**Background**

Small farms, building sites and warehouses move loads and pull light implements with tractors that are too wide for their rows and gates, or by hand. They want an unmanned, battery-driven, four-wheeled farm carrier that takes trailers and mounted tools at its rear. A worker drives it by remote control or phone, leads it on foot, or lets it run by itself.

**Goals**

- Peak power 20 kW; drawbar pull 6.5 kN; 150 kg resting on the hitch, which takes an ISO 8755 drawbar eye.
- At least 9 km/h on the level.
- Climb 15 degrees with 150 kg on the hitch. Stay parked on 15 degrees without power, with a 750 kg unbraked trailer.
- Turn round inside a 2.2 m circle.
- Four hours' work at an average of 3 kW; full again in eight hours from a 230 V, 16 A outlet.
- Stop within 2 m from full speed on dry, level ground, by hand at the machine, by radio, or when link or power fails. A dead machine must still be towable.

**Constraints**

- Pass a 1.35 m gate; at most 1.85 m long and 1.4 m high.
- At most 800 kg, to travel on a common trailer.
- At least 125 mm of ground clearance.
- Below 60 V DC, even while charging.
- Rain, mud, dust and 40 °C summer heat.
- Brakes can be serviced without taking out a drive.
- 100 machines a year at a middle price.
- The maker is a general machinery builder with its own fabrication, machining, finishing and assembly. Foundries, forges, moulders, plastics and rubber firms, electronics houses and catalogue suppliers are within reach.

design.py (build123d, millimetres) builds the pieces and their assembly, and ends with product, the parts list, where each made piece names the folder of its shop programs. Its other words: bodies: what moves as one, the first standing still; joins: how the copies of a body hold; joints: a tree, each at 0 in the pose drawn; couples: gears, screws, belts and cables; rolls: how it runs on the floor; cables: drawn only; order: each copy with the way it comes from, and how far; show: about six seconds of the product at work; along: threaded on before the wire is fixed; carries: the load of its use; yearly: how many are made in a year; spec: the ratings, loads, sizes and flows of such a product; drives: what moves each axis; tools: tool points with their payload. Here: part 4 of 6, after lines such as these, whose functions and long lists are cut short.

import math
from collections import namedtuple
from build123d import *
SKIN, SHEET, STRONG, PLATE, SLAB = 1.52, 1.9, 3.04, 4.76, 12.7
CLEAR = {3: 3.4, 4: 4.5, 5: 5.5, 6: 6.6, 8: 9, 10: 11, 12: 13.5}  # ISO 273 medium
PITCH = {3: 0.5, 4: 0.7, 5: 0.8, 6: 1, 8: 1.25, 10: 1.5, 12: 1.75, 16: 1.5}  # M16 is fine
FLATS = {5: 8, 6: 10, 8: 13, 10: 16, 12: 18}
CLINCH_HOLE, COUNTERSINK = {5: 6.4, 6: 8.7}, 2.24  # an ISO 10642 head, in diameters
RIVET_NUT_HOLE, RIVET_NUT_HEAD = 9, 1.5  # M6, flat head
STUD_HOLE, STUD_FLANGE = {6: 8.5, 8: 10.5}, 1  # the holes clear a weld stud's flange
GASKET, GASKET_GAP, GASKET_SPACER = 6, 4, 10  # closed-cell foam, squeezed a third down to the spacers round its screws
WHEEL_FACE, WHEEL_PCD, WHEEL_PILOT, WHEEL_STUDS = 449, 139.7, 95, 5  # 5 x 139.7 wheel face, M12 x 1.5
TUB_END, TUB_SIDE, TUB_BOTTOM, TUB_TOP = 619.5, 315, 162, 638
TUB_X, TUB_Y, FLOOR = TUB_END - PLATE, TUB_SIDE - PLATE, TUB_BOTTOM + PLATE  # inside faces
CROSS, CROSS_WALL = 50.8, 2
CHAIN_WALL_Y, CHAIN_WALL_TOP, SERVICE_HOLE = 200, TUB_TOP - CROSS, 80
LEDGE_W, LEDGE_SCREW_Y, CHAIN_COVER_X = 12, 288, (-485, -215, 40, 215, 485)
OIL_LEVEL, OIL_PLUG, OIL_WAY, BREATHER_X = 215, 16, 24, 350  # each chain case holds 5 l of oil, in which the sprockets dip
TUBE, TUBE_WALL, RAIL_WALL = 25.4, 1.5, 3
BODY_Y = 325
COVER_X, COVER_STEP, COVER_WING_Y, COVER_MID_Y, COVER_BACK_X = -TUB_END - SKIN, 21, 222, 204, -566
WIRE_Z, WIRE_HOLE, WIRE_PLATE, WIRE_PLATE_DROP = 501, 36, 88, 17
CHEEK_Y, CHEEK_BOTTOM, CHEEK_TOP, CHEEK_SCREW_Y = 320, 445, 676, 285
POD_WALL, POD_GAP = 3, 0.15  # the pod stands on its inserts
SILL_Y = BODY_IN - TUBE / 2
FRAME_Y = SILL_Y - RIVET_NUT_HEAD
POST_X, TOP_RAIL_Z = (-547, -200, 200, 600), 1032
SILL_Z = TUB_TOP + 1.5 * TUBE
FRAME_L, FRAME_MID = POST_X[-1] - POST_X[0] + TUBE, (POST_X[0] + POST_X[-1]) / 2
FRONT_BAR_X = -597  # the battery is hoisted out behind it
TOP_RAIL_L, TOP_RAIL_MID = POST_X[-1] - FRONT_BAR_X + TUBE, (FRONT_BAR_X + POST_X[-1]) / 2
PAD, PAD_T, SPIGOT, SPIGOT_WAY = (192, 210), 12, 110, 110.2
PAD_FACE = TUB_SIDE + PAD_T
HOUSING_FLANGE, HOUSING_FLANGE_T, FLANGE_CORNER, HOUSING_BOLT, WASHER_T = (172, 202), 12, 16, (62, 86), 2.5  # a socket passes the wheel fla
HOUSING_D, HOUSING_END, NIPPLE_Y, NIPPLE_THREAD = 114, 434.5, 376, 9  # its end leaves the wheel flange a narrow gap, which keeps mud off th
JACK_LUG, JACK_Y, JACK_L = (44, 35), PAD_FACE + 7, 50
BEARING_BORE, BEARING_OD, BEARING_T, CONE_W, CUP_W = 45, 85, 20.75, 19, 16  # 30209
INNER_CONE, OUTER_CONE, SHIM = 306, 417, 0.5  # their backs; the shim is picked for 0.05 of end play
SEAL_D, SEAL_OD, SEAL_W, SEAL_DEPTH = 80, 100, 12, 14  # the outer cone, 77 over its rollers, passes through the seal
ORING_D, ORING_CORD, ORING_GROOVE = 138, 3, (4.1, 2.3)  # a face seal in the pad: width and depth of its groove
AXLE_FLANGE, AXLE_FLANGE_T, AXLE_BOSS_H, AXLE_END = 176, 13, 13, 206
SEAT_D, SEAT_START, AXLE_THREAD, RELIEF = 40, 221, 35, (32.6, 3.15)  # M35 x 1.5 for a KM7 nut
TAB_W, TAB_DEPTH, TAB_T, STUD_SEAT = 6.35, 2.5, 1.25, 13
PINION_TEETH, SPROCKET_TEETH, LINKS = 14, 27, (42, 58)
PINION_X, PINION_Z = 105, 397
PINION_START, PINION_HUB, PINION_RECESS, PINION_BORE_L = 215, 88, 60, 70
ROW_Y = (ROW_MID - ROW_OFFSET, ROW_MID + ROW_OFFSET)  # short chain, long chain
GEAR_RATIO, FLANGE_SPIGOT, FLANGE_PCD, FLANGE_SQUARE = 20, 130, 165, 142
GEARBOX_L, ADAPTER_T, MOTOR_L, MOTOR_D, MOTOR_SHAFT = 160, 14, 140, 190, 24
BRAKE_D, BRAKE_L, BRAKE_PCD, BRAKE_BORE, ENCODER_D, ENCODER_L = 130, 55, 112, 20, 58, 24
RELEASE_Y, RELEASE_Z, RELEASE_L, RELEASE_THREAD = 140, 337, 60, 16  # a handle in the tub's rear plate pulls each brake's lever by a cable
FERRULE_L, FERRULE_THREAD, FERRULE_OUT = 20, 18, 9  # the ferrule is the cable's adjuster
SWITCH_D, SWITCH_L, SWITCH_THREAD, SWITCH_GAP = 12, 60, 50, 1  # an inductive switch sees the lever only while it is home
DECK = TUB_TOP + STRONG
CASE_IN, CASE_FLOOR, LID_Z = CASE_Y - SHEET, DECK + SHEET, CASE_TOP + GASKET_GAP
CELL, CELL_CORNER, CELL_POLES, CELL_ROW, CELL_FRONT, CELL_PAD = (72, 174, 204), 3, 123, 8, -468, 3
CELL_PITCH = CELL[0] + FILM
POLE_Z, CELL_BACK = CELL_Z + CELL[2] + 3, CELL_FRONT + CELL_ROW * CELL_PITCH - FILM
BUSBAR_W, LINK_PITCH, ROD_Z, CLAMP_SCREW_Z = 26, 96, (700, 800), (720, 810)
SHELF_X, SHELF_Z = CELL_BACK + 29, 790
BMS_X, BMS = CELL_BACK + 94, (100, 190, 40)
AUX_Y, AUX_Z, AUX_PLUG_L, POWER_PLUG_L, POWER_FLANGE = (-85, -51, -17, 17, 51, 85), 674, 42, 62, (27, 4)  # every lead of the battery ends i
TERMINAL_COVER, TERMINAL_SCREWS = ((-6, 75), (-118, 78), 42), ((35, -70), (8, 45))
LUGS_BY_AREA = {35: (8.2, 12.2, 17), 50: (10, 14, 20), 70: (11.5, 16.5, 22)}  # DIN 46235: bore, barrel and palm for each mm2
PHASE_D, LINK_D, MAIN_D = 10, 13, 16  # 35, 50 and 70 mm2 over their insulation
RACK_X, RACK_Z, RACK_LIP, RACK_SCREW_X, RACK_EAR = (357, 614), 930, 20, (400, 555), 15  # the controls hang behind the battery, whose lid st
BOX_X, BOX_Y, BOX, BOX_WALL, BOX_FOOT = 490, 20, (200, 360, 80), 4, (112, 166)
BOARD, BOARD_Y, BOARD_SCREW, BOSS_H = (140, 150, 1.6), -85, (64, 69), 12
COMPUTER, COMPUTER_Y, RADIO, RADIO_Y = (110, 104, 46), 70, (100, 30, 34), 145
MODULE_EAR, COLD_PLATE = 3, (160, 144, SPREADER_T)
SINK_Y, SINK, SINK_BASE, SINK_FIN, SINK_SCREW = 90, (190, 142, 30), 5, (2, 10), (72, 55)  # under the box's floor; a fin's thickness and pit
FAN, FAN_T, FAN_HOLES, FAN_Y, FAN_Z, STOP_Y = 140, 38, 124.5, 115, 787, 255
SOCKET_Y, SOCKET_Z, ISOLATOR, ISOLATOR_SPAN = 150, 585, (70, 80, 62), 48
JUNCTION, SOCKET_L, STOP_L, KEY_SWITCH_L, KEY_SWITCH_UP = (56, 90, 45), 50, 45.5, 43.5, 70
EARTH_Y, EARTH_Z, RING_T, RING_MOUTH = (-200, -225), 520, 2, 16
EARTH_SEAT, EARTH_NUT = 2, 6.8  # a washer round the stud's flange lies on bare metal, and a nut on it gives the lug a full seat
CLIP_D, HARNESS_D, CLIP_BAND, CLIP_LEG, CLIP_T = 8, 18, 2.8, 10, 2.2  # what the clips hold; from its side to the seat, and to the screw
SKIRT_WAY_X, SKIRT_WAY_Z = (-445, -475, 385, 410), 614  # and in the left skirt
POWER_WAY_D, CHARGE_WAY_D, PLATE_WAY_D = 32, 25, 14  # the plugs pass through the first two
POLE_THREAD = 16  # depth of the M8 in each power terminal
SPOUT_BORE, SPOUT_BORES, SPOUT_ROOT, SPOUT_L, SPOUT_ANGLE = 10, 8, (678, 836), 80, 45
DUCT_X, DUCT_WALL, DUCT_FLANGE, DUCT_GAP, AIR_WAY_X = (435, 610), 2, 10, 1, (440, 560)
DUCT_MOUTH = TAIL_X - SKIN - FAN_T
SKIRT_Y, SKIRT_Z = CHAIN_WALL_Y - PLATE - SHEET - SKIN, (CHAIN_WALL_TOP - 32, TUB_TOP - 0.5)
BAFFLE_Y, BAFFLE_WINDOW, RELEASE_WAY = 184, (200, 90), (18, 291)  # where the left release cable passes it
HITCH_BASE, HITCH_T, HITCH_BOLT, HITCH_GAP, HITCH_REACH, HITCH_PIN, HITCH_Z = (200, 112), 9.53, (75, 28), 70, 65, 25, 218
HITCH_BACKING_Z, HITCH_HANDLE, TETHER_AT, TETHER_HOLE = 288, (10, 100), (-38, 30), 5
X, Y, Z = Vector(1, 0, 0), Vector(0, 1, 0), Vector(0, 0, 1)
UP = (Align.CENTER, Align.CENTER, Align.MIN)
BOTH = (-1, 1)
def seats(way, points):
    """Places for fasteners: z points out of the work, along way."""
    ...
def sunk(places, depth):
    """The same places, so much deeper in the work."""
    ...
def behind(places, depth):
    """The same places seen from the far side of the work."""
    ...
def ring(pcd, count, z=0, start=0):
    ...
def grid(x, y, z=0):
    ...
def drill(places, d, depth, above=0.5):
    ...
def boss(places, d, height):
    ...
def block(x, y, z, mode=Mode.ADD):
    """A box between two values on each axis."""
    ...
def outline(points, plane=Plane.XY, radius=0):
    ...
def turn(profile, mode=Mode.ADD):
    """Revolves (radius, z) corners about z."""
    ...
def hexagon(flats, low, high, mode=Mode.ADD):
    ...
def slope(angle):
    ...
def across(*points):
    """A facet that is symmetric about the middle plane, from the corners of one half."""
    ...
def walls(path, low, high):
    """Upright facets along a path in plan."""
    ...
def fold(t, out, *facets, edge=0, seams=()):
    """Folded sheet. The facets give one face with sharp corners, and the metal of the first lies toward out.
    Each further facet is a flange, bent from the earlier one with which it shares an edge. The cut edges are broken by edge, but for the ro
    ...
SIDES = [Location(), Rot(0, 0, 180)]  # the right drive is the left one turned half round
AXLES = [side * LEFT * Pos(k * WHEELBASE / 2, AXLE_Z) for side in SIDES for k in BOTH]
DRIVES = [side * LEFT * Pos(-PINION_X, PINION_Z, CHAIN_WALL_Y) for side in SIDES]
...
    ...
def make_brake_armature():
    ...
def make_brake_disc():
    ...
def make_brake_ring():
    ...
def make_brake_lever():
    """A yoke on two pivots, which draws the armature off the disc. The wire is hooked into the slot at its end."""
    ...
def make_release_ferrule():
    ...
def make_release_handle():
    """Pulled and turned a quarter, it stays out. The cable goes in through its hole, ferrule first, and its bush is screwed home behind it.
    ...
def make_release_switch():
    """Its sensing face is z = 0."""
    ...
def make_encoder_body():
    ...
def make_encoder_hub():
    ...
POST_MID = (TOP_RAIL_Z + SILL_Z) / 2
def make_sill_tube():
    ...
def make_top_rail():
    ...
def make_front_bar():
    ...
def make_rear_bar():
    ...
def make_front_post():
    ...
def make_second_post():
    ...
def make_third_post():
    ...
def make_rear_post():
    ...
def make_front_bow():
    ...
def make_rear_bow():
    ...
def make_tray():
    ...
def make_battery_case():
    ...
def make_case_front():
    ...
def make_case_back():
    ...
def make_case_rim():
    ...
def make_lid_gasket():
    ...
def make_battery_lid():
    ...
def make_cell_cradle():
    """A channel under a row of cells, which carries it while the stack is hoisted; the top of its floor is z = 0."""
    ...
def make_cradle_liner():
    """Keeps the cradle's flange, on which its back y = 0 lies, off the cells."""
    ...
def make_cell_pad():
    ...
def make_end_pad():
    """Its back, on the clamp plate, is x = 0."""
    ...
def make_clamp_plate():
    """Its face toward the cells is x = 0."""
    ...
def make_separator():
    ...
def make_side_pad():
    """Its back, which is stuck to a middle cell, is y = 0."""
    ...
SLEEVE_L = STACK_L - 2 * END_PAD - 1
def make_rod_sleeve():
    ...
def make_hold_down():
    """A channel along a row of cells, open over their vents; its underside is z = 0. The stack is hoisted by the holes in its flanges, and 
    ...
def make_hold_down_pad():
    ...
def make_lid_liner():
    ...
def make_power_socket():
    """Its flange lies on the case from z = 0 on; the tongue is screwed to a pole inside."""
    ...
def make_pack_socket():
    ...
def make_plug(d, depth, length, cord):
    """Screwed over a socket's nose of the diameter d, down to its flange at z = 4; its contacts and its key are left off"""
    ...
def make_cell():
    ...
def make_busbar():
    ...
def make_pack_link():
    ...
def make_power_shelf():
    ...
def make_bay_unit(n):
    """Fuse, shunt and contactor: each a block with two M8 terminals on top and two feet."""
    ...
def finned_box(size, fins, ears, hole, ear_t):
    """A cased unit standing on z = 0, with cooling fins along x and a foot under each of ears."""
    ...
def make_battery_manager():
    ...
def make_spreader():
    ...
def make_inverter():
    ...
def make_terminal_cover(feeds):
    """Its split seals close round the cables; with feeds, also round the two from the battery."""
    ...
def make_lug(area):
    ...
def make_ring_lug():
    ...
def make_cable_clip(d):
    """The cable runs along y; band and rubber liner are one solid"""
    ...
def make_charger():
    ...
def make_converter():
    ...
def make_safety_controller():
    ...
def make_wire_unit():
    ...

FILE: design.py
def make_control_rack():
    """Hangs between the top rails; each side is cut away under the rear bow's leg."""
    (front, rear), (first, last), low, top = RACK_X, RACK_SCREW_X, RACK_Z - STRONG, TOP_RAIL_Z + TUBE / 2
    side = [(front + 8, low), (rear, low), (rear, low + 30), (last + RACK_EAR, top), (last - RACK_EAR, top), (last - 2 * RACK_EAR, top - 40),
            (first + 2 * RACK_EAR, top - 40), (first + RACK_EAR, top), (first - RACK_EAR, top), (front + 8, low + 30)]
    lip = across((front, 12 - BOW_Y, low), (front, 12 - BOW_Y, low - RACK_LIP))
    with BuildPart() as rack:
        add(fold(STRONG, Z, across((front, -BOW_Y, low), (rear, -BOW_Y, low)), *([(x, k * BOW_Y, z) for x, z in side] for k in BOTH), lip))
        with BuildSketch(Plane(BOX_AT * SINK_AT)):
            RectangleRounded(SINK[0] + 6, SINK[1] + 6, 5)
        extrude(amount=STRONG, mode=Mode.SUBTRACT)
        drill(UNIT_FEET, CLINCH_HOLE[6], STRONG)
        drill(RACK_SCREWS, CLEAR[6], STRONG)
    return rack.part


def make_cold_plate():
    """Computer and radio unit lie flat on it. It, the box's floor and the heat sink are bedded in heat-conducting sealant, which has no piece here"""
    with BuildPart() as plate:
        with BuildSketch(Plane.XY.offset(BOX_WALL)):
            with Locations((0, SINK_Y)):
                RectangleRounded(*COLD_PLATE[:2], 5)
        extrude(amount=COLD_PLATE[2])
        drill(MODULE_HOLES + SINK_HOLES, 4, SINK_BASE + MODULE_Z + 1)  # M4
    return plate.part


def make_heat_sink():
    """Its back is z = 0, and its fins run along x."""
    (length, width, height), (fin, pitch) = SINK, SINK_FIN
    with BuildPart() as sink:
        with BuildSketch(Plane.YZ):
            Rectangle(width, SINK_BASE, align=(Align.CENTER, Align.MIN))
            with GridLocations(pitch, 0, width // pitch + 1, 1):
                Rectangle(fin, height, align=(Align.CENTER, Align.MIN))
        extrude(amount=length / 2, both=True)
        drill(grid(*SINK_SCREW, SINK_BASE), CLEAR[4], SINK_BASE)
    return sink.part


def make_control_box():
    length, width, height = BOX
    with BuildPart() as box:
        add(finned_box(BOX, 0, grid(*BOX_FOOT), CLEAR[6], 4))
        block((BOX_WALL - length / 2, length / 2 - BOX_WALL), (BOX_WALL - width / 2, width / 2 - BOX_WALL), (BOX_WALL, height), Mode.SUBTRACT)
        boss(sunk(BOX_LID_HOLES, height - 1), 13, height - 1)
        boss(sunk(BOARD_HOLES, BOSS_H), 7, BOSS_H)
        drill(BOX_LID_HOLES, 4, 14)
        drill(BOARD_HOLES, 3, 10)
        drill(SINK_HOLES, CLEAR[4], SINK_BASE + BOX_WALL)
        drill(BOX_PORTS, 16, BOX_WALL + 1)
    return box.part


def make_control_lid():
    with BuildPart() as lid:
        add(finned_box((*BOX[:2], BOX_WALL), 0, [], 0, 0))
        drill(sunk(BOX_LID_HOLES, BOX[2] - BOX_WALL), CLEAR[4], BOX_WALL)
    return lid.part


def make_vehicle_board():
    with BuildPart() as board:
        block((-BOARD[0] / 2, BOARD[0] / 2), (-BOARD[1] / 2, BOARD[1] / 2), (0, BOARD[2]))
        drill(grid(*BOARD_SCREW, BOARD[2]), 3.2, BOARD[2])
    return board.part


def make_module(size):
    return finned_box(size, 10, [Pos(k * (size[0] / 2 + 8), 0) for k in BOTH], CLEAR[4], MODULE_EAR)


def make_fan():
    """Its inlet face is z = 0."""
    with BuildPart() as fan:
        with BuildSketch():
            RectangleRounded(FAN, FAN, 6)
            Circle(FAN / 2 - 2.5, mode=Mode.SUBTRACT)
        extrude(amount=-FAN_T)
        boss([Pos(0, 0, -FAN_T)], 56, FAN_T - 2)
        with Locations((0, 0, 1.5 - FAN_T)):
            Box(FAN - 2, 5, 3)
            Box(5, FAN - 2, 3)
        with Locations(*(p * Rot(35, 0, 0) for p in ring(90, 7, -17))):
            Box(39, 30, 1.5)
        drill(grid(FAN_HOLES / 2, FAN_HOLES / 2), CLEAR[4], FAN_T)
    return fan.part


def make_fan_filter():
    with BuildPart() as grille:
        with BuildSketch():
            RectangleRounded(FAN + 4, FAN + 4, 6)
            with GridLocations(0, 9, 1, 14):
                Rectangle(FAN - 28, 7, mode=Mode.SUBTRACT)
        extrude(amount=3)
        drill(grid(FAN_HOLES / 2, FAN_HOLES / 2, 3), CLEAR[4], 3)
    return grille.part


def make_air_duct():
    """From a fan's back down to the tray, about y = 0. The fan's screws hold it."""
    (front, back), foot, flange, (low, high) = DUCT_X, DECK + DUCT_GAP, DUCT_MOUTH - DUCT_FLANGE, (FAN_Z + k * FAN / 2 for k in BOTH)
    lean = 1.5 * DUCT_WALL  # the sloping walls, measured along x
    spout, pitch = Plane((SPOUT_ROOT[0], 0, SPOUT_ROOT[1]), Y, slope(180 - SPOUT_ANGLE)), SPOUT_BORE + DUCT_WALL
    with BuildPart() as duct:
        with Locations(spout):
            Box(SPOUT_BORES * pitch + DUCT_WALL, pitch + DUCT_WALL, SPOUT_L, align=UP)
        extrude(outline([(front, foot), (back, foot), (flange, low), (DUCT_MOUTH, low), (DUCT_MOUTH, high), (flange, high)], Plane.XZ), amount=FAN / 2, both=True)
        extrude(outline([(front + lean, foot), (back - lean, foot), (flange, low + lean), (flange, high - lean)], Plane.XZ), amount=FAN / 2 - DUCT_WALL, both=True, mode=Mode.SUBTRACT)
        with Locations(spout):
            with GridLocations(pitch, 0, SPOUT_BORES, 1):
                Cylinder(SPOUT_BORE / 2, SPOUT_L, align=UP, mode=Mode.SUBTRACT)
        mouth = Plane((DUCT_MOUTH, 0, FAN_Z), Y, X).location
        drill([mouth], FAN - 8, DUCT_FLANGE)
        drill([mouth * p for p in grid(FAN_HOLES / 2, FAN_HOLES / 2)], 5, DUCT_FLANGE)  # heat-set inserts
    return duct.part


def make_right_skirt():
    """Closes the drive bay between chain wall and tray, against the loss of air and against spray; drawn on the left."""
    reach = TUB_X - CROSS - 2
    with BuildPart() as skirt:
        block((-reach, reach), (-SKIRT_Y - SKIN, -SKIRT_Y), SKIRT_Z)
        drill(WALL_HOLES[:5], 5.8, 3)
    return skirt.part


def make_left_skirt():
    with BuildPart() as skirt:
        add(make_right_skirt())
        drill(SKIRT_GROMMETS, 10, 3)
    return skirt.part


def make_air_baffle():
    """Stands between the two motors, on the floor member."""
    x, foot, (low, top), reach = -SKIN / 2, FLOOR + CROSS, SKIRT_Z, CHAIN_COVER_X[2] + 14
    left, right = -SKIRT_Y, SKIRT_Y - SKIN
    web = [(-BAFFLE_Y, foot), (BAFFLE_Y, foot), (BAFFLE_Y, low - 8), (right - 12, low - 8), (right - 12, low), (right, low), (right, top), (left, top), (left, low),
           (left + 12, low), (left + 12, low - 8), (-BAFFLE_Y, low - 8)]
    with BuildPart() as baffle:
        add(fold(SKIN, X, [(x, y, z) for y, z in web], *walls([(x, left), (reach, left)], low, top), *walls([(x, right), (-reach, right)], low, top)))
        with BuildSketch(Plane.YZ):
            with Locations((0, PINION_Z)):
                RectangleRounded(*BAFFLE_WINDOW, 12)
            for y, z, width, height in ((0, foot, 50, RELEASE_WAY[1] + 6 - foot), (SWITCHES[0].position.Y, top, 10, top - SKIRT_WAY_Z + 6)):  # ways for cables
                with Locations((y, z)):
                    RectangleRounded(width, 2 * height, 4)
        extrude(amount=SKIN, both=True, mode=Mode.SUBTRACT)
        drill(WALL_SCREWS[2::5], 5.8, 3)
    return baffle.part


def make_stop_head():
    return turned([(0, -14), (11, -14), (11, 0), (15, 0), (15, 11), (9, 11), (9, 20), (20, 20), (20, 31), (14, 37), (0, 39)])


def make_key_switch():
    with BuildPart() as switch:
        turn([(0, -16), (11, -16), (11, 0), (15, 0), (15, 9), (9.5, 9), (9.5, 11), (0, 11)])
        block((-1.5, 1.5), (10, 12.7), (-SKIN, 0))
        block((-1, 1), (-4, 4), (11, 22))
        with BuildSketch(Plane.YZ):
            with Locations((0, 32)):
                RectangleRounded(24, 20, 7)
        extrude(amount=1, both=True)
    return switch.part


def make_contacts(length):
    """Ring nut and contact blocks of a 22 mm operator, as one solid"""
    with BuildPart() as contacts:
        block((-15, 15), (-19, 19), (0, length))
        drill(behind([Location()], 0), 22, 15)
    return contacts.part


def make_socket():
    return turned([(0, -SOCKET_L), (16, -SOCKET_L), (16, -16), (20, -16), (20, 0), (31, 0), (31, 6), (27, 7), (27, 20), (24, 23), (0, 23)])


def make_isolator():
    """Its body lies behind the cover, from z = 0 on; the threaded neck and the key pass through it."""
    with BuildPart() as isolator:
        add(finned_box((*ISOLATOR[:2], ISOLATOR[2] - 10), 0, [], 0, 0))
        turn([(0, 0), (20, 0), (20, -12), (17, -12), (17, -16), (0, -16)])
        block((-17, 17), (-4, 4), (-24, -16))
        boss(sunk(ISOLATOR_POLES, 10), 22, 10)
        with Locations(*(pole * Pos(0, k * (LUGS_BY_AREA[70][2] / 2 + 1.6), -10) for pole in ISOLATOR_POLES for k in BOTH)):
            Box(22, 3, 10 + STRONG, align=UP)  # ribs keep each lug from turning
        drill(ISOLATOR_POLES, 8, POLE_THREAD + 2)
    return isolator.part


def make_junction():
    with BuildPart() as box:
        add(finned_box(JUNCTION, 0, [], 0, 0))
        drill(behind([Pos(0, k * 35) for k in BOTH], 0), 5, 12)
    return box.part


HOOD_PLUG, HOOD_PLUG_AT = (40, 60, 22), on_roof(-325, -120) * Rot(180, 0, 0)


def make_hood_plug():
    return finned_box(HOOD_PLUG, 0, [], 0, 0)


def make_vent(d):
    with BuildPart() as vent:
        hexagon(d + 5, 0, 5)
        turn([(0.32 * d, -8), (d / 2, -8), (d / 2, 5), (d / 2 + 1.5, 5), (d / 2 + 1.5, 13), (d / 2 - 0.5, 15), (0, 15), (0, 5), (0.32 * d, 5)])
    return vent.part


def make_gland(d, bore):
    with BuildPart() as gland:
        hexagon(1.25 * d, 0, 5)
        hexagon(1.25 * d, 8, 0.6 * d + 6)
        turn([(0, -8), (d / 2, -8), (d / 2, 5), (0.55 * d, 5), (0.55 * d, 0.6 * d + 9), (bore / 2 + 1, 0.6 * d + 12), (0, 0.6 * d + 12)])
        drill([Pos(0, 0, d + 12)], bore, d + 21)
    return gland.part


def make_grommet(hole, bore, t, lip):
    """Lies in a sheet from z = 0 down to -t; with no bore, a skin closes it."""
    a, b = hole / 2, hole / 2 + lip
    inside = [(bore / 2, -t - 2), (bore / 2, 2)] if bore else [(a - 3, -t - 2), (a - 3, 0), (0, 0), (0, 2)]
    return turned([(b, 2), (b, 0), (a, 0), (a, -t), (b, -t), (b - 1, -t - 2), *inside])


# ---------------------------------------------------------------- standard fasteners

def make_screw(size):
    """size is the standard's name, such as ISO4762 M6x16."""
    kind, numbers = size.split()
    d, length = (float(v) for v in numbers.lstrip("M").split("x"))
    with BuildPart() as screw:
        turn([(0, -length), (0.4 * d, -length), (d / 2, 0.1 * d - length), (d / 2, 0), (0, 0)])
        if kind == "ISO4017":
            hexagon(FLATS[d], 0, {5: 3.5, 6: 4, 8: 5.3, 12: 7.5}[d])
        elif kind == "ISO10642":
            turn([(0, 0), (COUNTERSINK * d / 2, 0), (0, -COUNTERSINK * d / 2)])
            hexagon(0.6 * d, -0.44 * d, 0, Mode.SUBTRACT)
        elif kind == "ISO4762":
            boss([Location()], {3: 5.5, 4: 7, 5: 8.5, 6: 10, 10: 16}[d], d)
            hexagon({3: 2.5, 4: 3, 5: 4, 6: 5, 10: 8}[d], d / 2, d, Mode.SUBTRACT)
        elif kind == "ISO4026":
            hexagon(d / 2, -d / 2, 0, Mode.SUBTRACT)
        elif kind != "ROD":
            r, h = {5: (4.75, 2.75), 6: (5.25, 3.3)}[d]
            turn([(0, 0), (r, 0), (r, 0.15 * h), (0.8 * r, 0.65 * h), (0.45 * r, h), (0, h)])
            hexagon(round(0.63 * d), 0.4 * h, h, Mode.SUBTRACT)
    return screw.part


def make_nut(d, flats, height, flange=0):
    with BuildPart() as nut:
        hexagon(flats, 0, height)
        if flange:
            turn([(0, 0), (flange / 2, 0), (flange / 2, 1.1), (flats / 2, 2.2), (0, 2.2)])
        drill([Pos(0, 0, height)], d, height)
    return nut.part


def make_hitch_nut():
    with BuildPart() as nut:
        hexagon(FLATS[12], 0, 10.8)
        turn([(0, 10.8), (8.45, 10.8), (7.2, 14.4), (0, 14.4)])  # the crown that holds the nylon ring
        drill([Pos(0, 0, 14.4)], 12, 14.4)
    return nut.part


def make_weld_stud(d, length):
    return turned([(0, 0), (d / 2 + 0.75, 0), (d / 2 + 0.75, STUD_FLANGE), (d / 2, STUD_FLANGE), (d / 2, length - 0.6), (d / 2 - 0.6, length), (0, length)])


def make_rivet_nut():
    """Its head is z = 0; the collar that setting folds up behind the wall is left off"""
    r = RIVET_NUT_HOLE / 2
    return turned([(3.6, RIVET_NUT_HEAD), (6.5, RIVET_NUT_HEAD), (6.5, 0), (r, 0), (r, -14), (3, -14), (3, -7.5), (3.6, -7.5)])


def make_clinch_nut(d):
    r, (outside, height) = CLINCH_HOLE[d] / 2, {5: (8.7, 2), 6: (11, 4)}[d]
    return turned([(d / 2, -0.9), (r, -0.9), (r, 0), (outside / 2, 0), (outside / 2, height), (d / 2, height)])


def make_insert(d, length):
    return turned([(d / 2, 0), (d / 2 + 0.5, 0), (d / 2 + 0.5, -length), (d / 2, -length)])


# ---------------------------------------------------------------- the copies

def placed(piece, places):
    return [place * piece for place in places]


def within(frames, *places):
    return [frame * place for frame in frames for place in places]


def each_side(y, z=0):
    return [Pos(0, k * y, z) for k in BOTH]


HERE = [Location()]
INNER_BEARINGS = within(AXLES, Pos(0, 0, INNER_CONE + BEARING_T) * Rot(180, 0, 0))
OUTER_BEARINGS = within(AXLES, Pos(0, 0, OUTER_CONE - BEARING_T))
BEARINGS = [bearing for pair in zip(OUTER_BEARINGS, INNER_BEARINGS) for bearing in pair]
CHAINS = [sunk(DRIVES, CHAIN_WALL_Y - y) for y in ROW_Y]
FLOOR_MEMBERS = within([Pos(0, 0, FLOOR + CROSS / 2), Pos(TUB_X - CROSS / 2, 0, HITCH_BACKING_Z)], Rot(0, 0, 90))  # the second backs the hitch
HALF_TURN = [Location(), Rot(180, 0, 0)]
POSTS = [[Pos(x, k * FRAME_Y, POST_MID) * Rot(0, 0, 90 + 90 * k) * Rot(0, -90, 0) for k in BOTH] for x in POST_X]
BODY_SCREWS = PANEL_SCREWS + REAR_TOP_SCREWS + BOW_SCREWS + RACK_SCREWS
RIVET_NUTS = sunk(sunk(BODY_SCREWS[:13], SKIN) + sunk(BOW_SCREWS, PLATE) + sunk(FENDER_HOLES, SHEET + SKIN) + sunk(RACK_SCREWS, STRONG), RIVET_NUT_HEAD)
SMALL_CLINCH = [*behind(BAY_SCREWS, 4 + STRONG), *behind(SHELF_HOLES, SHEET + STRONG), *behind(REAR_FOOT_SCREWS, 2 * SKIN), *behind(REAR_COVER_SCREWS, SKIN + STRONG)]
BOW_CLINCH, RACK_CLINCH = behind(HOOD_SCREWS, SKIN + PLATE), behind(UNIT_FEET, STRONG)
UNIT_SCREWS = sunk(UNIT_FEET[:4], -4) + sunk(UNIT_FEET[4:], -3)
INSERTS, DUCT_INSERTS = sunk(POD_SCREWS + EYE_SCREWS, SKIN), sunk(FAN_SCREWS, 3 + SKIN + FAN_T)
SPACERS = sunk(sunk(LEDGE_SCREWS, SHEET) + sunk(SIDE_COVER_SCREWS, PLATE) + sunk(LID_SCREWS, SHEET), GASKET_GAP)
CASE_SEALS = CLAMP_HOLES + SHELF_HOLES
CASE_SCREWS = sunk(CASE_SEALS, -1)
HEAVY_STUDS, LIGHT_STUDS = TRAY_STUDS + FOOT_STUDS + CHEEK_STUDS, BMS_STUDS + POWER_STUDS + CLIP_STUDS
HEAVY_NUTS = sunk(TRAY_STUDS, -STRONG) + sunk(FOOT_STUDS, -SHEET) + sunk(CHEEK_STUDS, -STRONG) + sunk(RING_LUGS[2:], -RING_T)
LIGHT_NUTS = sunk(BMS_STUDS, -3) + sunk(POWER_STUDS, -POWER_FLANGE[1]) + sunk(CLIP_STUDS, -STUD_FLANGE - CLIP_T) + sunk(SILL_STUDS + FRAME_STUDS, -TUBE)
CELL_NUTS = sunk(CELL_POLE_AT, -STRONG)
HITCH_NUTS = behind(HITCH_BOLTS, HITCH_T + PLATE)
TERMINAL_COVER_SCREWS = within(INVERTERS, *TERMINAL_HOLES)
BOX_GLANDS, BOX_LID_SCREWS = within([BOX_AT], *BOX_PORTS), within([BOX_AT], *sunk(BOX_LID_HOLES, -BOX_WALL))

BOARD_SCREWS, MODULE_SCREWS = within([BOX_AT], *sunk(BOARD_HOLES, -BOARD[2])), within([BOX_AT], *MODULE_HOLES)
SINK_SCREWS = within([BOX_AT], *SINK_HOLES)
PACK_NUTS, VENT_NUT, SOCKET_NUTS = behind(AUX_SOCKETS, SHEET), behind(VENT_AT, SHEET), behind(SOCKETS + [ISOLATOR_AT], SKIN)
BREATHER_NUTS = behind(BREATHERS, SHEET)
PUCK_NUT, BEACON_NUT = behind([PUCK_AT], POD_WALL), behind([BEACON_AT], POD_WALL)

if __name__ == "__main__":
    assembly = Compound(children=[
        *placed(make_tub(), HERE),  # Tub
        *placed(make_front_plate(), HERE),  # Front plate
        *placed(make_rear_plate(), HERE),  # Rear plate
        *placed(make_chain_wall(), CHAIN_WALLS),  # Chain wall
        *placed(make_brake_recess(), CHAIN_WALLS),  # Brake recess
        *placed(make_recess_end(), RECESS_ENDS),  # Recess end
        *placed(make_inner_bulkhead(), BULKHEADS[0]),  # Inner bulkhead
        *placed(make_end_bulkhead(), BULKHEADS[1]),  # End bulkhead
        *placed(make_ledge(), SIDES),  # Ledge
        *placed(make_cross_member(), within(SIDES, Pos(CROSS / 2 - TUB_X, 0, TUB_TOP - CROSS / 2) * Rot(0, 0, -90))),  # Cross member
        *placed(make_floor_member(), FLOOR_MEMBERS),  # Floor member
        *placed(make_side_rail(), within([Pos(RAIL_MID, 0)], *each_side(SILL_Y, TUB_TOP + TUBE / 2))),  # Side rail
        *placed(make_axle_pad(), PADS),  # Axle pad
        *placed(make_jack_lug(), JACK_LUGS),  # Jack lug
        *placed(make_side_cover(), each_side(TUB_SIDE + GASKET_GAP + PLATE / 2)),  # Side cover
        *placed(make_side_gasket(), each_side(TUB_SIDE + GASKET_GAP - GASKET / 2)),  # Side gasket
        *placed(make_chain_cover(), SIDES),  # Chain cover
        *placed(make_chain_gasket(), SIDES),  # Chain gasket
        *placed(make_belly_hatch(), HATCHES),  # Belly hatch
        *placed(make_grommet(SERVICE_HOLE, 0, PLATE, 5), SERVICE_PLUGS),  # Service plug
        *placed(make_oil_plug(), OIL_PLUGS),  # Oil plug
        *placed(make_vent(16), BREATHERS),  # Breather
        *placed(make_hitch_base(), [HITCH_FACE]),  # Hitch base
        *placed(make_hitch_jaw(), [HITCH_PIN_AT * Pos(0, 0, -k * (HITCH_GAP + SLAB)) for k in (0, 1)]),  # Hitch jaw
        *placed(make_hitch_pin(), [HITCH_PIN_AT]),  # Hitch pin
        *placed(make_hitch_handle(), [HITCH_PIN_AT * HANDLE_AT]),  # Hitch handle
        *placed(make_hitch_clip(), [HITCH_PIN_AT * Pos(0, 0, HITCH_CLIP_Z) * Rot(0, 0, -90)]),  # Hitch clip

        *placed(make_axle_housing(), sunk(AXLES, -PAD_FACE)),  # Axle housing
        *placed(make_o_ring(), sunk(PADS, ORING_GROOVE[1] - ORING_CORD / 2 - PAD_T)),  # Housing O-ring
        *placed(make_grease_nipple(), NIPPLES),  # Grease nipple
        *placed(make_bearing_cup(), BEARINGS),  # Bearing outer ring
        *placed(make_bearing_cone(), BEARINGS),  # Bearing inner ring
        *placed(make_bearing_spacer(), sunk(HUBS, -INNER_CONE - CONE_W - SHIM)),  # Bearing spacer
        *placed(washer(BEARING_BORE + 0.1, 55, SHIM), sunk(HUBS, -INNER_CONE - CONE_W)),  # Bearing shim
        *placed(make_axle_seal(), sunk(AXLES, SEAL_DEPTH - HOUSING_END)),  # Axle seal
        *placed(make_stub_axle(), sunk(HUBS, -WHEEL_FACE)),  # Stub axle
        *placed(make_hub_cap(), sunk(HUBS, -WHEEL_FACE - AXLE_BOSS_H)),  # Hub cap
        *placed(make_wheel_stud(), WHEEL_STUD_AT),  # Wheel stud
        *placed(make_sprocket_hub(), SPROCKETS),  # Sprocket hub
        *placed(make_axle_sprocket(), sunk(SPROCKETS, -SPROCKET_FACE)),  # Axle sprocket
        *placed(make_tab_washer(), sunk(HUBS, TAB_T - HUB_END)),  # Tab washer
        *placed(make_lock_nut(), behind(HUBS, TAB_T - HUB_END)),  # Lock nut
        *placed(make_rim(), RIMS),  # Rim
        *placed(make_tyre(), TYRES),  # Tyre
        *placed(make_wheel_nut(), WHEEL_NUTS),  # Wheel nut

        *placed(make_drive_bracket(), DRIVES),  # Drive bracket
        *placed(make_gearbox_housing(), DRIVES),  # Gearbox housing
        *placed(make_gearbox_output(), DRIVES),  # Gearbox output
        *placed(make_gearbox_input(), DRIVES),  # Gearbox input
        *placed(make_motor_stator(), MOTORS),  # Motor stator
        *placed(make_motor_rotor(), MOTORS),  # Motor rotor
        *placed(make_brake_flange(), BRAKES),  # Brake flange
        *placed(make_brake_magnet(), BRAKES),  # Brake magnet
        *placed(make_brake_armature(), BRAKES),  # Brake armature
        *placed(make_brake_disc(), BRAKES),  # Brake disc
        *placed(make_brake_ring(), BRAKES),  # Brake cover ring
        *placed(make_brake_lever(), BRAKES),  # Brake lever
        *placed(make_cable_stop(), BRAKES),  # Cable stop
        *placed(make_release_ferrule(), FERRULES),  # Release ferrule
        *placed(make_release_handle(), RELEASES),  # Release handle
        *placed(make_release_switch(), SWITCHES),  # Release switch
        *placed(make_encoder_body(), ENCODERS),  # Encoder body
        *placed(make_encoder_hub(), ENCODERS),  # Encoder hub
        *placed(make_pinion(), PINIONS),  # Pinion
        *placed(make_end_washer(), sunk(PINIONS, -PINION_BORE_L)),  # End washer
        *placed(make_chain(0), CHAINS[0]),  # Short chain
        *placed(make_chain(1), CHAINS[1]),  # Long chain

        *placed(make_tray(), HERE),  # Battery tray
        *placed(make_battery_case(), HERE),  # Battery case
        *placed(make_case_front(), HERE),  # Case front
        *placed(make_case_back(), HERE),  # Case back
        *placed(make_case_rim(), HERE),  # Case rim
        *placed(make_vent(25), VENT_AT),  # Case vent
        *placed(make_cell_cradle(), CRADLES),  # Cell cradle
        *placed(make_cradle_liner(), CRADLE_LINERS),  # Cradle liner
        *placed(make_cell_pad(), CRADLES),  # Cell pad
        *placed(make_cell(), CELLS),  # Cell
        *placed(make_separator(), SEPARATORS),  # Separator
        *placed(make_side_pad(), SIDE_PADS),  # Side pad
        *placed(make_rod_sleeve(), seats(X, [(STACK_MID - SLEEVE_L / 2, 0, z) for z in ROD_Z])),  # Rod sleeve
        *placed(make_hold_down(), HOLD_DOWNS),  # Hold-down bar
        *placed(make_hold_down_pad(), HOLD_DOWNS),  # Hold-down pad
        *placed(make_clamp_plate(), CLAMP_PLATES),  # Clamp plate
        *placed(make_end_pad(), CLAMP_PLATES),  # End pad
        *placed(make_busbar(), BUSBARS),  # Busbar
        *placed(make_pack_link(), PACK_LINKS),  # Pack link
        *placed(make_power_shelf(), HERE),  # Power shelf
        *placed(make_bay_unit(0), BAY_UNITS[0:1]),  # Main fuse
        *placed(make_bay_unit(1), BAY_UNITS[1:2]),  # Current shunt
        *placed(make_bay_unit(2), BAY_UNITS[2:3]),  # Contactor
        *placed(make_battery_manager(), [Pos(BMS_X, 0, CASE_FLOOR)]),  # Battery manager
        *placed(make_lid_gasket(), HERE),  # Lid gasket
        *placed(make_battery_lid(), HERE),  # Battery lid
        *placed(make_lid_liner(), HERE),  # Lid liner
        *placed(make_power_socket(), POWER_SOCKETS),  # Power socket
        *placed(make_plug(25, 18, POWER_PLUG_L, MAIN_D), POWER_SOCKETS),  # Power plug
        *placed(make_pack_socket(), AUX_SOCKETS),  # Pack socket
        *placed(make_plug(16, 12, AUX_PLUG_L, 8), AUX_SOCKETS),  # Pack plug
        *placed(make_grommet(POWER_WAY_D, MAIN_D + 0.4, STRONG, 3), POWER_GROMMETS),  # Power grommet
        *placed(make_grommet(CHARGE_WAY_D, 8.4, STRONG, 3), CHARGE_GROMMETS),  # Charge grommet
        *placed(make_grommet(PLATE_WAY_D, 9.4, PLATE, 1.5), PLATE_GROMMETS),  # Plate grommet
        *placed(make_gland(16, 8.4), BOX_GLANDS),  # Signal gland
        *placed(make_lug(70), MAIN_LUGS),  # Cable lug
        *placed(make_lug(50), LINK_LUGS),  # Link lug
        *placed(make_lug(35), PHASE_LUGS),  # Phase lug
        *placed(make_ring_lug(), RING_LUGS),  # Ring lug
        *placed(make_cable_clip(CLIP_D), [CLIP_AT]),  # Cable clip
        *placed(make_cable_clip(HARNESS_D), HARNESS_CLIPS),  # Harness clip

        *placed(make_spreader(), INVERTERS),  # Heat spreader
        *placed(make_inverter(), INVERTERS),  # Inverter
        *placed(make_terminal_cover(False), INVERTERS[:1]),  # Left terminal cover
        *placed(make_terminal_cover(True), INVERTERS[1:]),  # Right terminal cover
        *placed(make_charger(), [CHARGER_AT]),  # Charger
        *placed(make_control_rack(), HERE),  # Control rack
        *placed(make_converter(), [CONVERTER_AT]),  # Converter
        *placed(make_safety_controller(), [SAFETY_AT]),  # Safety controller
        *placed(make_wire_unit(), [WIRE_UNIT_AT]),  # Draw-wire sensor
        *placed(make_control_box(), [BOX_AT]),  # Control box
        *placed(make_control_lid(), sunk([BOX_AT], -BOX[2])),  # Control box lid
        *placed(make_cold_plate(), [BOX_AT]),  # Cold plate
        *placed(make_heat_sink(), [BOX_AT * SINK_AT]),  # Heat sink
        *placed(make_vehicle_board(), [BOX_AT * Pos(0, BOARD_Y, BOX_WALL + BOSS_H)]),  # Vehicle board
        *placed(make_module(COMPUTER), [BOX_AT * Pos(0, COMPUTER_Y, MODULE_Z)]),  # Navigation computer
        *placed(make_module(RADIO), [BOX_AT * Pos(0, RADIO_Y, MODULE_Z)]),  # Radio unit
        *placed(make_fan(), sunk(FANS, SKIN)),  # Fan
        *placed(make_fan_filter(), FANS),  # Fan filter
        *placed(make_air_duct(), DUCTS),  # Air duct
        *placed(make_left_skirt(), SIDES[:1]),  # Left skirt
        *placed(make_right_skirt(), SIDES[1:]),  # Right skirt
        *placed(make_air_baffle(), HERE),  # Air baffle
        *placed(make_isolator(), [ISOLATOR_AT]),  # Isolator
        *placed(make_stop_head(), STOPS + FRONT_STOPS),  # Stop button
        *placed(make_contacts(STOP_L), behind(STOPS + FRONT_STOPS, SKIN)),  # Stop contacts
        *placed(make_key_switch(), [KEY_SWITCH_AT]),  # Key switch
        *placed(make_contacts(KEY_SWITCH_L), behind([KEY_SWITCH_AT], SKIN)),  # Key switch contacts
        *placed(make_junction(), [JUNCTION_AT]),  # Junction box
        *placed(make_socket(), SOCKETS[:1]),  # Charging inlet
        *placed(make_socket(), SOCKETS[1:]),  # Implement socket

        *placed(make_sill_tube(), within([Pos(FRAME_MID, 0)], *each_side(SILL_Y, SILL_Z))),  # Sill tube
        *placed(make_top_rail(), within([Pos(TOP_RAIL_MID, 0, TOP_RAIL_Z)], *within(HALF_TURN, Pos(0, -FRAME_Y)))),  # Top rail
        *placed(make_front_post(), POSTS[0]),  # Front post
        *placed(make_second_post(), POSTS[1]),  # Second post
        *placed(make_third_post(), POSTS[2]),  # Third post
        *placed(make_rear_post(), POSTS[3]),  # Rear post
        *placed(make_front_bar(), [Pos(FRONT_BAR_X, 0, TOP_RAIL_Z) * Rot(0, 0, -90)]),  # Front bar
        *placed(make_rear_bar(), [Pos(POST_X[-1], 0, TOP_RAIL_Z) * Rot(0, 0, 90) * Rot(-90, 0, 0)]),  # Rear bar
        *placed(make_front_bow(), HERE),  # Front bow
        *placed(make_rear_bow(), HERE),  # Rear bow

        *placed(make_front_cover(), HERE),  # Front cover
        *placed(make_corner_cover(), [Plane((COVER_X - SKIN / 2, 0, 0), Y * k, X * k).location for k in BOTH]),  # Corner cover
        *placed(make_wire_plate(), [Plane((COVER_X - COVER_STEP, 0, WIRE_Z), -Y, -X).location]),  # Wire plate
        *placed(make_lower_nose(), HERE),  # Lower nose
        *placed(make_upper_nose(), HERE),  # Upper nose
        *placed(make_nose_floor(), HERE),  # Nose floor
        *placed(make_front_panel(), each_side(BODY_Y - SKIN / 2)),  # Front side panel
        *placed(make_rear_side_panel(), each_side(BODY_Y - SKIN / 2)),  # Rear side panel
        *placed(make_sill_panel(), each_side(BODY_Y - SKIN / 2)),  # Sill panel
        *placed(make_tail_cheek(), within([Pos(0, 0, (CHEEK_TOP + CHEEK_BOTTOM) / 2)], *HALF_TURN)),  # Tail cheek
        *placed(make_rear_cover(), HERE),  # Rear cover
        *placed(make_rear_panel(), HERE),  # Rear panel
        *placed(make_fender_front_left(), [FRONT_WING.location]),  # Fender front left
        *placed(make_fender_rear_left(), [REAR_WING.location]),  # Fender rear left
        *placed(make_fender_front_right(), [FRONT_WING.location]),  # Fender front right
        *placed(make_fender_rear_right(), [REAR_WING.location]),  # Fender rear right
        *placed(make_fender_gusset_left(), GUSSETS),  # Fender gusset left
        *placed(make_fender_gusset_right(), GUSSETS),  # Fender gusset right
        *placed(make_front_eye(), HERE),  # Front camera housing
        *placed(make_side_eye(), SIDE_EYES),  # Side camera housing
        *placed(make_camera(), CAMERAS),  # Camera
        *placed(make_grommet(10, 7, SKIN, 2), EYE_GROMMETS + SKIRT_GROMMETS),  # Grommet
        *placed(make_hood_front(), [FRONT_ROOF.location]),  # Hood front
        *placed(make_hood_rear(), [REAR_ROOF.location]),  # Hood rear
        *placed(make_hood_side_left(), [REAR_ROOF.location]),  # Hood side left
        *placed(make_hood_side_right(), [REAR_ROOF.location]),  # Hood side right
        *placed(make_hood_tail(), HERE),  # Hood tail
        *placed(make_light_band_left(), HERE),  # Light band left
        *placed(make_light_band_right(), HERE),  # Light band right
        *placed(make_roof_pod(), HERE),  # Roof pod
        *placed(make_antenna(), [PUCK_AT]),  # Antenna
        *placed(make_beacon(), [BEACON_AT]),  # Beacon
        *placed(make_hood_plug(), [HOOD_PLUG_AT]),  # Hood plug

        *placed(make_screw("ISO4017 M12x30"), HOUSING_BOLTS),  # Housing bolt
        *placed(washer(13, 24, WASHER_T), HOUSING_WASHERS),  # Housing washer
        *placed(make_screw(f"ISO4017 M12x{JACK_L}"), JACK_SCREWS),  # Jack screw
        *placed(make_screw("ISO4762 M10x30"), SPROCKET_SCREWS),  # Sprocket screw
        *placed(make_screw("ISO10642 M10x25"), GEARBOX_SCREWS),  # Gearbox screw
        *placed(make_screw("ISO4762 M10x30"), MOTOR_SCREWS),  # Motor screw
        *placed(make_screw("ISO4762 M6x65"), BRAKE_SCREWS),  # Brake screw
        *placed(make_screw("ISO4762 M6x12"), STOP_SCREWS),  # Cable stop screw
        *placed(make_screw("ISO4762 M4x8"), ENCODER_SCREWS),  # Encoder screw
        *placed(make_screw("ISO4026 M4x4"), within(ENCODERS, COLLAR_SCREW)),  # Collar screw
        *placed(make_screw("ISO4017 M8x16"), POLE_SCREWS),  # Pole screw
        *placed(make_screw("ISO4017 M12x25"), PINION_SCREWS),  # Pinion screw
        *placed(make_screw("ISO4017 M12x20"), BRACKET_BOLTS),  # Bracket bolt
        *placed(washer(13, 24, WASHER_T), BRACKET_WASHERS),  # Bracket washer
        *placed(make_screw("ISO4017 M6x10"), HATCH_SCREWS),  # Hatch screw
        *placed(make_screw("ISO4017 M5x12"), WALL_SCREWS + LEDGE_SCREWS),  # Chain cover screw
        *placed(make_screw("ISO7380 M5x14"), SIDE_COVER_SCREWS),  # Side cover screw
        *placed(make_screw("ISO4017 M12x35"), HITCH_BOLTS),  # Hitch bolt

        *placed(make_screw("ISO4762 M5x20"), INVERTER_SCREWS),  # Inverter screw
        *placed(make_screw("ISO4762 M5x50"), TERMINAL_COVER_SCREWS),  # Terminal cover screw
        *placed(make_screw("ISO4762 M5x10"), CHARGER_SCREWS),  # Charger screw
        *placed(make_screw("ISO4762 M5x10"), WIRE_SCREWS),  # Wire unit screw
        *placed(make_screw("ISO7380 M5x8"), CASE_SCREWS),  # Case screw
        *placed(washer(5.7, 10, 1), CASE_SEALS),  # Bonded seal
        *placed(washer(5.3, GASKET_SPACER, GASKET_GAP), SPACERS),  # Gasket spacer
        *placed(make_screw("ROD M8x630"), RODS),  # Tie rod
        *placed(make_screw("ISO7380 M5x6"), HOLD_DOWN_SCREWS),  # Hold-down screw
        *placed(make_screw("ISO7380 M5x6"), CRADLE_SCREWS),  # Cradle screw
        *placed(make_screw("ISO4762 M5x10"), BAY_SCREWS),  # Bay screw
        *placed(make_screw("ISO7380 M5x12"), LID_SCREWS),  # Lid screw
        *placed(make_screw("ISO4762 M3x8"), BOARD_SCREWS),  # Board screw
        *placed(make_screw("ISO4762 M4x8"), MODULE_SCREWS),  # Module screw
        *placed(make_screw("ISO4762 M4x16"), SINK_SCREWS),  # Sink screw
        *placed(make_screw("ISO4762 M6x12"), UNIT_SCREWS),  # Unit screw
        *placed(make_screw("ISO4762 M4x12"), BOX_LID_SCREWS),  # Box lid screw
        *placed(make_screw("ISO7380 M5x8"), CORNER_SCREWS),  # Corner screw
        *placed(make_screw("ISO7380 M6x20"), BODY_SCREWS),  # Panel screw
        *placed(make_screw("ISO7380 M6x25"), FENDER_SCREWS),  # Fender screw
        *placed(make_screw("ISO7380 M5x8"), REAR_COVER_SCREWS + REAR_FOOT_SCREWS),  # Rear screw
        *placed(make_screw("ISO7380 M5x12"), JUNCTION_SCREWS),  # Junction screw
        *placed(make_screw("ISO4762 M4x50"), FAN_SCREWS),  # Fan screw
        *placed(make_screw("ISO4762 M4x10"), CAMERA_SCREWS),  # Camera screw
        *placed(make_screw("ISO7380 M5x10"), POD_SCREWS + EYE_SCREWS),  # Insert screw
        *placed(make_screw("ISO7380 M6x12"), HOOD_SCREWS),  # Hood screw
        *placed(make_weld_stud(8, 16), HEAVY_STUDS),  # Stud M8
        *placed(make_weld_stud(6, 12), LIGHT_STUDS),  # Stud M6
        *placed(make_weld_stud(6, 40), SILL_STUDS + FRAME_STUDS),  # Sill stud
        *placed(make_weld_stud(8, 25), EARTH_STUDS),  # Earth stud
        *placed(washer(10.5, 20, EARTH_SEAT), EARTH_STUDS),  # Earth washer
        *placed(make_nut(8, FLATS[8], EARTH_NUT), EARTH_NUTS),  # Earth nut
        *placed(make_nut(8, 13, 8, 17.9), HEAVY_NUTS + ROD_NUTS),  # Flange nut M8
        *placed(make_nut(12, FLATS[12], 10.8), JACK_NUTS),  # Jack nut
        *placed(make_nut(6, 10, 6, 14.2), LIGHT_NUTS),  # Flange nut M6
        *placed(make_nut(6, 10, 6, 14.2), CELL_NUTS),  # Cell nut
        *placed(make_hitch_nut(), HITCH_NUTS),  # Hitch nut
        *placed(make_nut(16, 22, 5), PACK_NUTS + PUCK_NUT + BREATHER_NUTS),  # Thin nut M16
        *placed(make_nut(6, FLATS[6], 5.2), FERRULE_NUTS),  # Ferrule nut
        *placed(make_nut(SWITCH_D, FLATS[12], 6), SWITCH_NUTS),  # Switch nut
        *placed(make_nut(20, 26, 6), BEACON_NUT),  # Thin nut M20
        *placed(make_nut(25, 32, 5), VENT_NUT),  # Thin nut M25
        *placed(make_nut(40, 50, 7), SOCKET_NUTS),  # Thin nut M40
        *placed(make_rivet_nut(), RIVET_NUTS),  # Rivet nut M6
        *placed(make_clinch_nut(5), SMALL_CLINCH),  # Clinch nut M5
        *placed(make_clinch_nut(6), BOW_CLINCH + RACK_CLINCH),  # Clinch nut M6
        *placed(make_insert(5, 10), INSERTS),  # Insert
        *placed(make_insert(4, 8), DUCT_INSERTS),  # Duct insert
    ])


# ---------------------------------------------------------------- pieces

WHITE, PURPLE, BLACK, GREY = "#f2f2f2 paint", "#7a2a8c paint", "#1c1c1c paint", "#3c3c3c paint"
S355, S235, DC01 = "structural steel S355", "mild steel S235", "steel DC01"


def made(material, finish, *names):
    return {name: {"folder": name.lower().replace(" ", "_").replace("-", "_"), "material": material, "finish": finish} for name in names}


def bought(what, material, finish, grams, *threads):
    return {"bought": what, "material": material, "finish": finish, "grams": grams, **({"threads": list(threads)} if threads else {})}


def thread(male, d, start, end, place=Location(), pitch=None):
    ends = [list((place * Pos(0, 0, z)).position) for z in (start, end)]
    return {"male": male, "d": d, "pitch": pitch or PITCH.get(d, 1.5), "from": ends[0], "to": ends[1]}


def tapped(d, places, depth):
    return [thread(False, d, 0, -depth, place) for place in places]


def weld_stud(d, length):
    return bought(f"weld stud M{d} x {length}, ISO 13918 PT, steel 4.8", S235, "copper plated steel", round(d * d * length / 170, 1), thread(True, d, 2, length))


def flange_nut(d, grams):
    return bought(f"serrated flange nut M{d}, class 8, zinc plated, DIN 6923", "steel", "zinc steel", grams, thread(False, d, 0, d))


def thin_nut(d, height, grams):
    return bought(f"gland lock nut M{d} x 1.5", "PA6", "black plastic", grams, thread(False, d, 0, height))


def grommet(what, grams):
    return bought(f"rubber grommet{what}", "rubber", "black rubber", grams) | {"flexible": True}


def bay_unit(n, what, finish, grams):
    span, height = BAY_SPANS[n], POLE_Z - SHELF_Z
    return bought(what, "copper in PA6-GF30 V0", finish, grams, *tapped(8, [Pos(0, k * span / 2, height) for k in BOTH], POLE_THREAD))


MOTOR = "permanent-magnet synchronous motor 48 V, 5 kW rated, 10 kW peak, 3000 rpm, IP67, with Pt1000 winding sensor on a lead of its own"
GEARBOX = f"planetary gearbox {GEAR_RATIO}:1, two stages, size 142, 900 N m, splined shaft DIN 5480 W40 x 1 x 38"
BRAKE = "spring-applied brake 23 N m, 24 V 30 W, bore 20, IP65, with friction flange, cover ring and hand release"
ENCODER = "hollow-shaft encoder 58 mm, 5 V, 1024 pulses with commutation tracks, IP65"
BEARING = "taper roller bearing 30209, 45 x 85 x 20.75"
WHEEL = "farm wheel: lugged tyre 25 x 8-14 fitted on a 6.5 x 14 steel rim, 5 x 139.7"
ENCLOSURE = "die-cast aluminium enclosure 360 x 200 x 84, IP66, drilled and tapped to order"
STOP = "emergency stop to IEC 60947-5-5: 22 mm mushroom operator with its contact block, 2 NC, 24 V"
KEY_SWITCH = "key switch to IEC 60947-5-1: 22 mm lock with its contact block, off and on, 60 V"
LIGHT = "LED light band 24 V 12 W, opal silicone, self-adhesive"
RELEASE = "Bowden cable 6 mm with twist-lock T-handle, M16 x 1.5 hexagon bush, and M6 adjusting ferrule"

PIECES = {
    **made(S355, BLACK, "Tub", "Front plate", "Rear plate", "Chain wall", "Inner bulkhead", "End bulkhead", "Ledge", "Axle pad", "Jack lug", "Drive bracket", "Hitch base",
           "Hitch jaw", "Front bow", "Rear bow", "Brake recess", "Recess end", "Belly hatch"),
    **made(S235, BLACK, "Cross member", "Floor member", "Sill tube", "Top rail", "Front post", "Second post", "Third post", "Rear post", "Front bar", "Rear bar",
           "Battery tray"),
    **made(S235, GREY, "Side rail"),
    **made(DC01, BLACK, "Chain cover"),
    **made(DC01, "#8a8f96 paint", "Battery case", "Case front", "Case back", "Battery lid"),
    **made(S235, "#8a8f96 paint", "Case rim"),
    **made(S235, "zinc steel", "Clamp plate", "Power shelf", "End washer", "Cable stop"),
    **made(DC01, "zinc steel", "Hold-down bar", "Cell cradle"),
    **made(DC01, WHITE, "Front cover", "Corner cover", "Wire plate", "Lower nose", "Upper nose", "Nose floor", "Front side panel", "Rear side panel", "Sill panel",
           "Tail cheek", "Rear cover", "Rear panel"),
    **made(DC01, PURPLE, "Hood front", "Hood rear", "Hood side left", "Hood side right", "Hood tail"),
    **made(S355, PURPLE, "Fender front left", "Fender rear left", "Fender front right", "Fender rear right", "Fender gusset left", "Fender gusset right"),
    **made("ASA", "black plastic", "Roof pod", "Front camera housing", "Side camera housing"),
    **made("PETG", "black plastic", "Air duct"),
    **made("rubber EPDM", "black rubber", "Cell pad", "Hold-down pad"),
    **made("PC V0", "black plastic", "Separator", "Lid liner", "Cradle liner", "Side pad"),
    **made("foam", "black rubber", "Lid gasket", "Chain gasket", "Side gasket", "End pad"),  # closed-cell NBR, self-adhesive
    **made("ductile iron", BLACK, "Axle housing"),
    **made("alloy steel 42CrMo4", "zinc steel", "Stub axle", "Hitch pin"),
    **made("steel C45", "blackened steel", "Sprocket hub", "Axle sprocket", "Pinion", "Bearing spacer"),
    **made("free-cutting steel 11SMnPb30", "zinc steel", "Hub cap"),
    **made("acetal (POM)", "white plastic", "Rod sleeve"),
    **made("aluminium 5052-H32", "aluminium", "Heat spreader", "Left skirt", "Right skirt", "Air baffle", "Control rack", "Cold plate"),
    **made("aluminium 5052-H32", WHITE, "Side cover"),
    **made("FR4", "green", "Vehicle board"),
    "Tyre": bought(WHEEL, "rubber NR", "#2a2a2a rubber", 13500),
    "Rim": bought(WHEEL, "steel", "#232323 paint", 7500),
    "Wheel stud": bought("knurled wheel stud M12 x 1.5 x 32, grade 10.9", "steel", "zinc steel", 38, thread(True, 12, -11, -32, pitch=1.5)),
    "Wheel nut": bought("closed wheel nut M12 x 1.5, 19 across flats", "steel", "zinc steel", 32, thread(False, 12, 0, 17, pitch=1.5)),
    "Bearing outer ring": bought(BEARING, "bearing steel 100Cr6", "ground steel", 158),
    "Bearing inner ring": bought(BEARING, "bearing steel 100Cr6", "ground steel", 322),
    "Axle seal": bought(f"cassette seal {SEAL_D} x {SEAL_OD} x {SEAL_W} for farm axles, with its own wear sleeve and mud lips, NBR", "rubber NBR", "black rubber", 110),
    "Housing O-ring": {"bought": f"ORING {ORING_D}x{ORING_CORD}", "material": "rubber NBR", "finish": "black rubber"},
    "Grease nipple": bought("cone-head lubricating nipple, M6 taper thread", "steel", "zinc steel", 3, thread(True, 6, 0, -5.5)),
    "Oil plug": bought("screw plug DIN908 M16x1.5, steel, hexagon socket 8, with sealing ring", "steel", "zinc steel", 22, thread(True, OIL_PLUG, 0, -10)),
    "Breather": bought("gearbox breather M16 x 1.5 with filter", "PA6", "black plastic", 5, thread(True, 16, 0, -8)),
    "Bearing shim": bought(f"shim ring 45 x 55 x {SHIM}, steel, DIN 988", "steel", "bright steel", 3),
    "Lock nut": bought("bearing lock nut KM7, M35 x 1.5", "steel", "bright steel", 53, thread(False, AXLE_THREAD, 0, 8)),
    "Tab washer": bought("tab washer MB7", "steel", "bright steel", 10),
    "Short chain": bought(f"roller chain 16B-1, simplex, {LINKS[0]} pitches with connecting link", "steel", "grey steel", 2880),
    "Long chain": bought(f"roller chain 16B-1, simplex, {LINKS[1]} pitches with connecting link", "steel", "grey steel", 3980),
    "Gasket spacer": bought(f"spacer ring 5.3 x {GASKET_SPACER} x {GASKET_GAP}, steel, zinc plated", "steel", "zinc steel", 1.8),
    "Bonded seal": bought("bonded seal M5, 5.7 x 10 x 1, nitrile", "steel", "zinc steel", 0.3),
    "Service plug": bought("rubber grommet, blind, for an 80 mm hole", "rubber NBR", "black rubber", 24) | {"flexible": True},
    "Grommet": grommet(" for a 10 mm hole, 10 x 7, 1.5 mm panel", 0.6),
    "Plate grommet": grommet(f" for a {PLATE_WAY_D} mm hole, 5 mm panel", 2),
    "Charge grommet": grommet(f", split, for a {CHARGE_WAY_D} mm hole, 3 mm panel", 5),
    "Power grommet": grommet(f", split, for a {POWER_WAY_D} mm hole, 3 mm panel", 7),
    "Hitch handle": bought("slotted spring pin ISO 8752 {} x {}, heavy duty, zinc flake".format(*HITCH_HANDLE), "spring steel", "zinc steel", 38),
    "Hitch clip": bought("R-clip 4 mm, for 16 to 20 mm pin, DIN11024, zinc-plated", "spring steel", "zinc steel", 18) | {"flexible": True},
    "Gearbox housing": bought(GEARBOX, "steel", "#2f3b48 paint", 12500, *tapped(10, ring(FLANGE_PCD, 4, 0, 45), ADAPTER_T)),
    "Gearbox output": bought(GEARBOX, "steel", "ground steel", 4600, *tapped(12, [Pos(0, 0, SHAFT_END_Z)], 28)),
    "Gearbox input": bought(GEARBOX, "steel", "ground steel", 800),
    "Motor stator": bought(MOTOR, "aluminium, electrical steel and copper", "aluminium", 13000, *tapped(10, ring(FLANGE_PCD, 4), 18),
                           *tapped(6, MOTOR_TAIL_HOLES, 13)),
    "Motor rotor": bought(MOTOR, "steel and magnets", "bright steel", 6000),
    "Brake flange": bought(BRAKE, S235, "grey steel", 710),
    "Brake magnet": bought(BRAKE, S235, "zinc steel", 1750, *tapped(4, ring(ENCODER_D + 14, 2, BRAKE_L), 8)),
    "Brake armature": bought(BRAKE, S235, "grey steel", 620),
    "Brake disc": bought(BRAKE, "steel hub, aluminium disc with linings", "black", 300),
    "Brake cover ring": bought(BRAKE, "rubber NBR", "black rubber", 30),
    "Brake lever": bought(BRAKE, S235, "zinc steel", 85),
    "Release ferrule": bought(RELEASE, "steel", "zinc steel", 15, thread(True, 6, 0, -FERRULE_THREAD)),
    "Release handle": bought(RELEASE, "steel", "red plastic", 130, thread(True, RELEASE_THREAD, 0, -14)),
    "Release switch": bought("inductive safety switch M12 x 1, 24 V, two monitored outputs, PL d, range 0.5 to 4 mm, IP67", "stainless steel", "bright steel", 35,
                             thread(True, SWITCH_D, 0.5, SWITCH_THREAD, pitch=1)),
    "Encoder body": bought(ENCODER, "aluminium", "black plastic", 170),
    "Encoder hub": bought(ENCODER, "stainless steel", "bright steel", 50, *tapped(4, [COLLAR_SCREW], 4)),
    "Cell": bought("lithium iron phosphate cell 3.2 V 280 Ah, prismatic, M6 studs", "aluminium", "#2f6fc0 plastic", 5400,
                   *(thread(True, 6, CELL[2] + 3, CELL[2] + 15, Pos(0, k * CELL_POLES / 2)) for k in BOTH)),
    **{name: bought(f"laminated flexible cell link with expansion bow, tinned copper 10 x {BUSBAR_W} x 0.3, holes {pitch} apart", "copper", "tin", grams)
       for name, pitch, grams in (("Busbar", CELL_PITCH, 72), ("Pack link", LINK_PITCH, 88))},
    "Main fuse": bay_unit(0, "fuse 400 A 125 V DC, class T, in its holder", "#d8d2c0 plastic", 420),
    "Current shunt": bay_unit(1, "current shunt 500 A 50 mV", "black plastic", 300),
    "Isolator": bought("battery isolator switch 400 A 60 V DC, M40 panel mount", "copper in PA6-GF30 V0", "red plastic", 420, thread(True, 40, 0, -12),
                       *tapped(8, ISOLATOR_POLES, POLE_THREAD)),
    "Contactor": bay_unit(2, "main contactor 400 A 80 V DC, coil 24 V, with mirror contact, precharge resistor and relay", "black plastic", 750),
    "Battery manager": bought("battery management and protection unit 16S, CAN, with thermistors, key input, wake-up by the charger, fused charge and auxiliary ports", "aluminium", "red paint", 700),
    "Power socket": bought("single-pole panel socket 400 A with busbar tongue and gasket, keyed for its pole, finger-safe, IP67", "copper in PA6-GF30 V0", "orange plastic", 110,
                           thread(True, 25, 4, 22)),
    "Power plug": bought("single-pole plug 400 A for 70 mm2, screw-locked, keyed for its pole, finger-safe, IP67", "copper in PA6-GF30 V0", "orange plastic", 95, thread(False, 25, 4, 22)),
    "Pack socket": bought("circular panel socket M16, up to 8 ways or one of 60 A, keyed for its lead, IP67", "PA6", "black plastic", 14, thread(True, 16, 0, -8), thread(True, 16, 4, 16)),
    "Pack plug": bought("circular plug M16, up to 8 ways or one of 60 A, screw-locked, keyed for its lead, IP67", "PA6", "black plastic", 22, thread(False, 16, 4, 16)),
    "Signal gland": bought("cable gland M16 x 1.5, cable 4 to 8 mm, nylon, IP68", "PA6", "black plastic", 9, thread(True, 16, 0, -8)),
    "Case vent": bought("pressure-equalising and burst vent M25 x 1.5, IP67", "PA6", "black plastic", 9, thread(True, 25, 0, -8)),
    "Ring lug": bought("bare ring terminal 10 mm2, M8", "copper", "tin", 3.4),
    "Cable clip": bought("P-clip 8 mm, band 15 wide, rubber-lined steel, M6", "steel", "zinc steel", 10),
    "Harness clip": bought(f"harness clip with a long leg, for a bundle of {HARNESS_D} mm, rubber-lined steel, M6", "steel", "zinc steel", 16),
    **{name: bought(f"compression lug {area} mm2, M8, DIN 46235, tinned copper", "copper", "tin", grams) for name, area, grams in (("Cable lug", 70, 36), ("Link lug", 50, 28), ("Phase lug", 35, 22))},
    **{f"{side} terminal cover": bought(f"terminal cover of the motor inverter, with split seals for {cables} cables, IP67", "PA6-GF30 V0", "black plastic", 170)
       for side, cables in (("Left", 5), ("Right", 7))},
    "Inverter": bought("motor inverter 48 V, 200 A battery, 350 A phase peak, CAN, safe torque off, encoder input, motor temperature input with derating, brake output, IP67",
                       "aluminium", "black plastic", 2900, *tapped(8, INVERTER_POLES, POLE_THREAD), *tapped(5, sunk(TERMINAL_HOLES, TERMINAL_COVER[2]), 11)),
    "Charger": bought("on-board battery charger 230 V in, 58 V 3.3 kW out, class I, with input fuse, thermal cut-out, CAN and wake-up output, IP67", "aluminium", "aluminium", 5200),
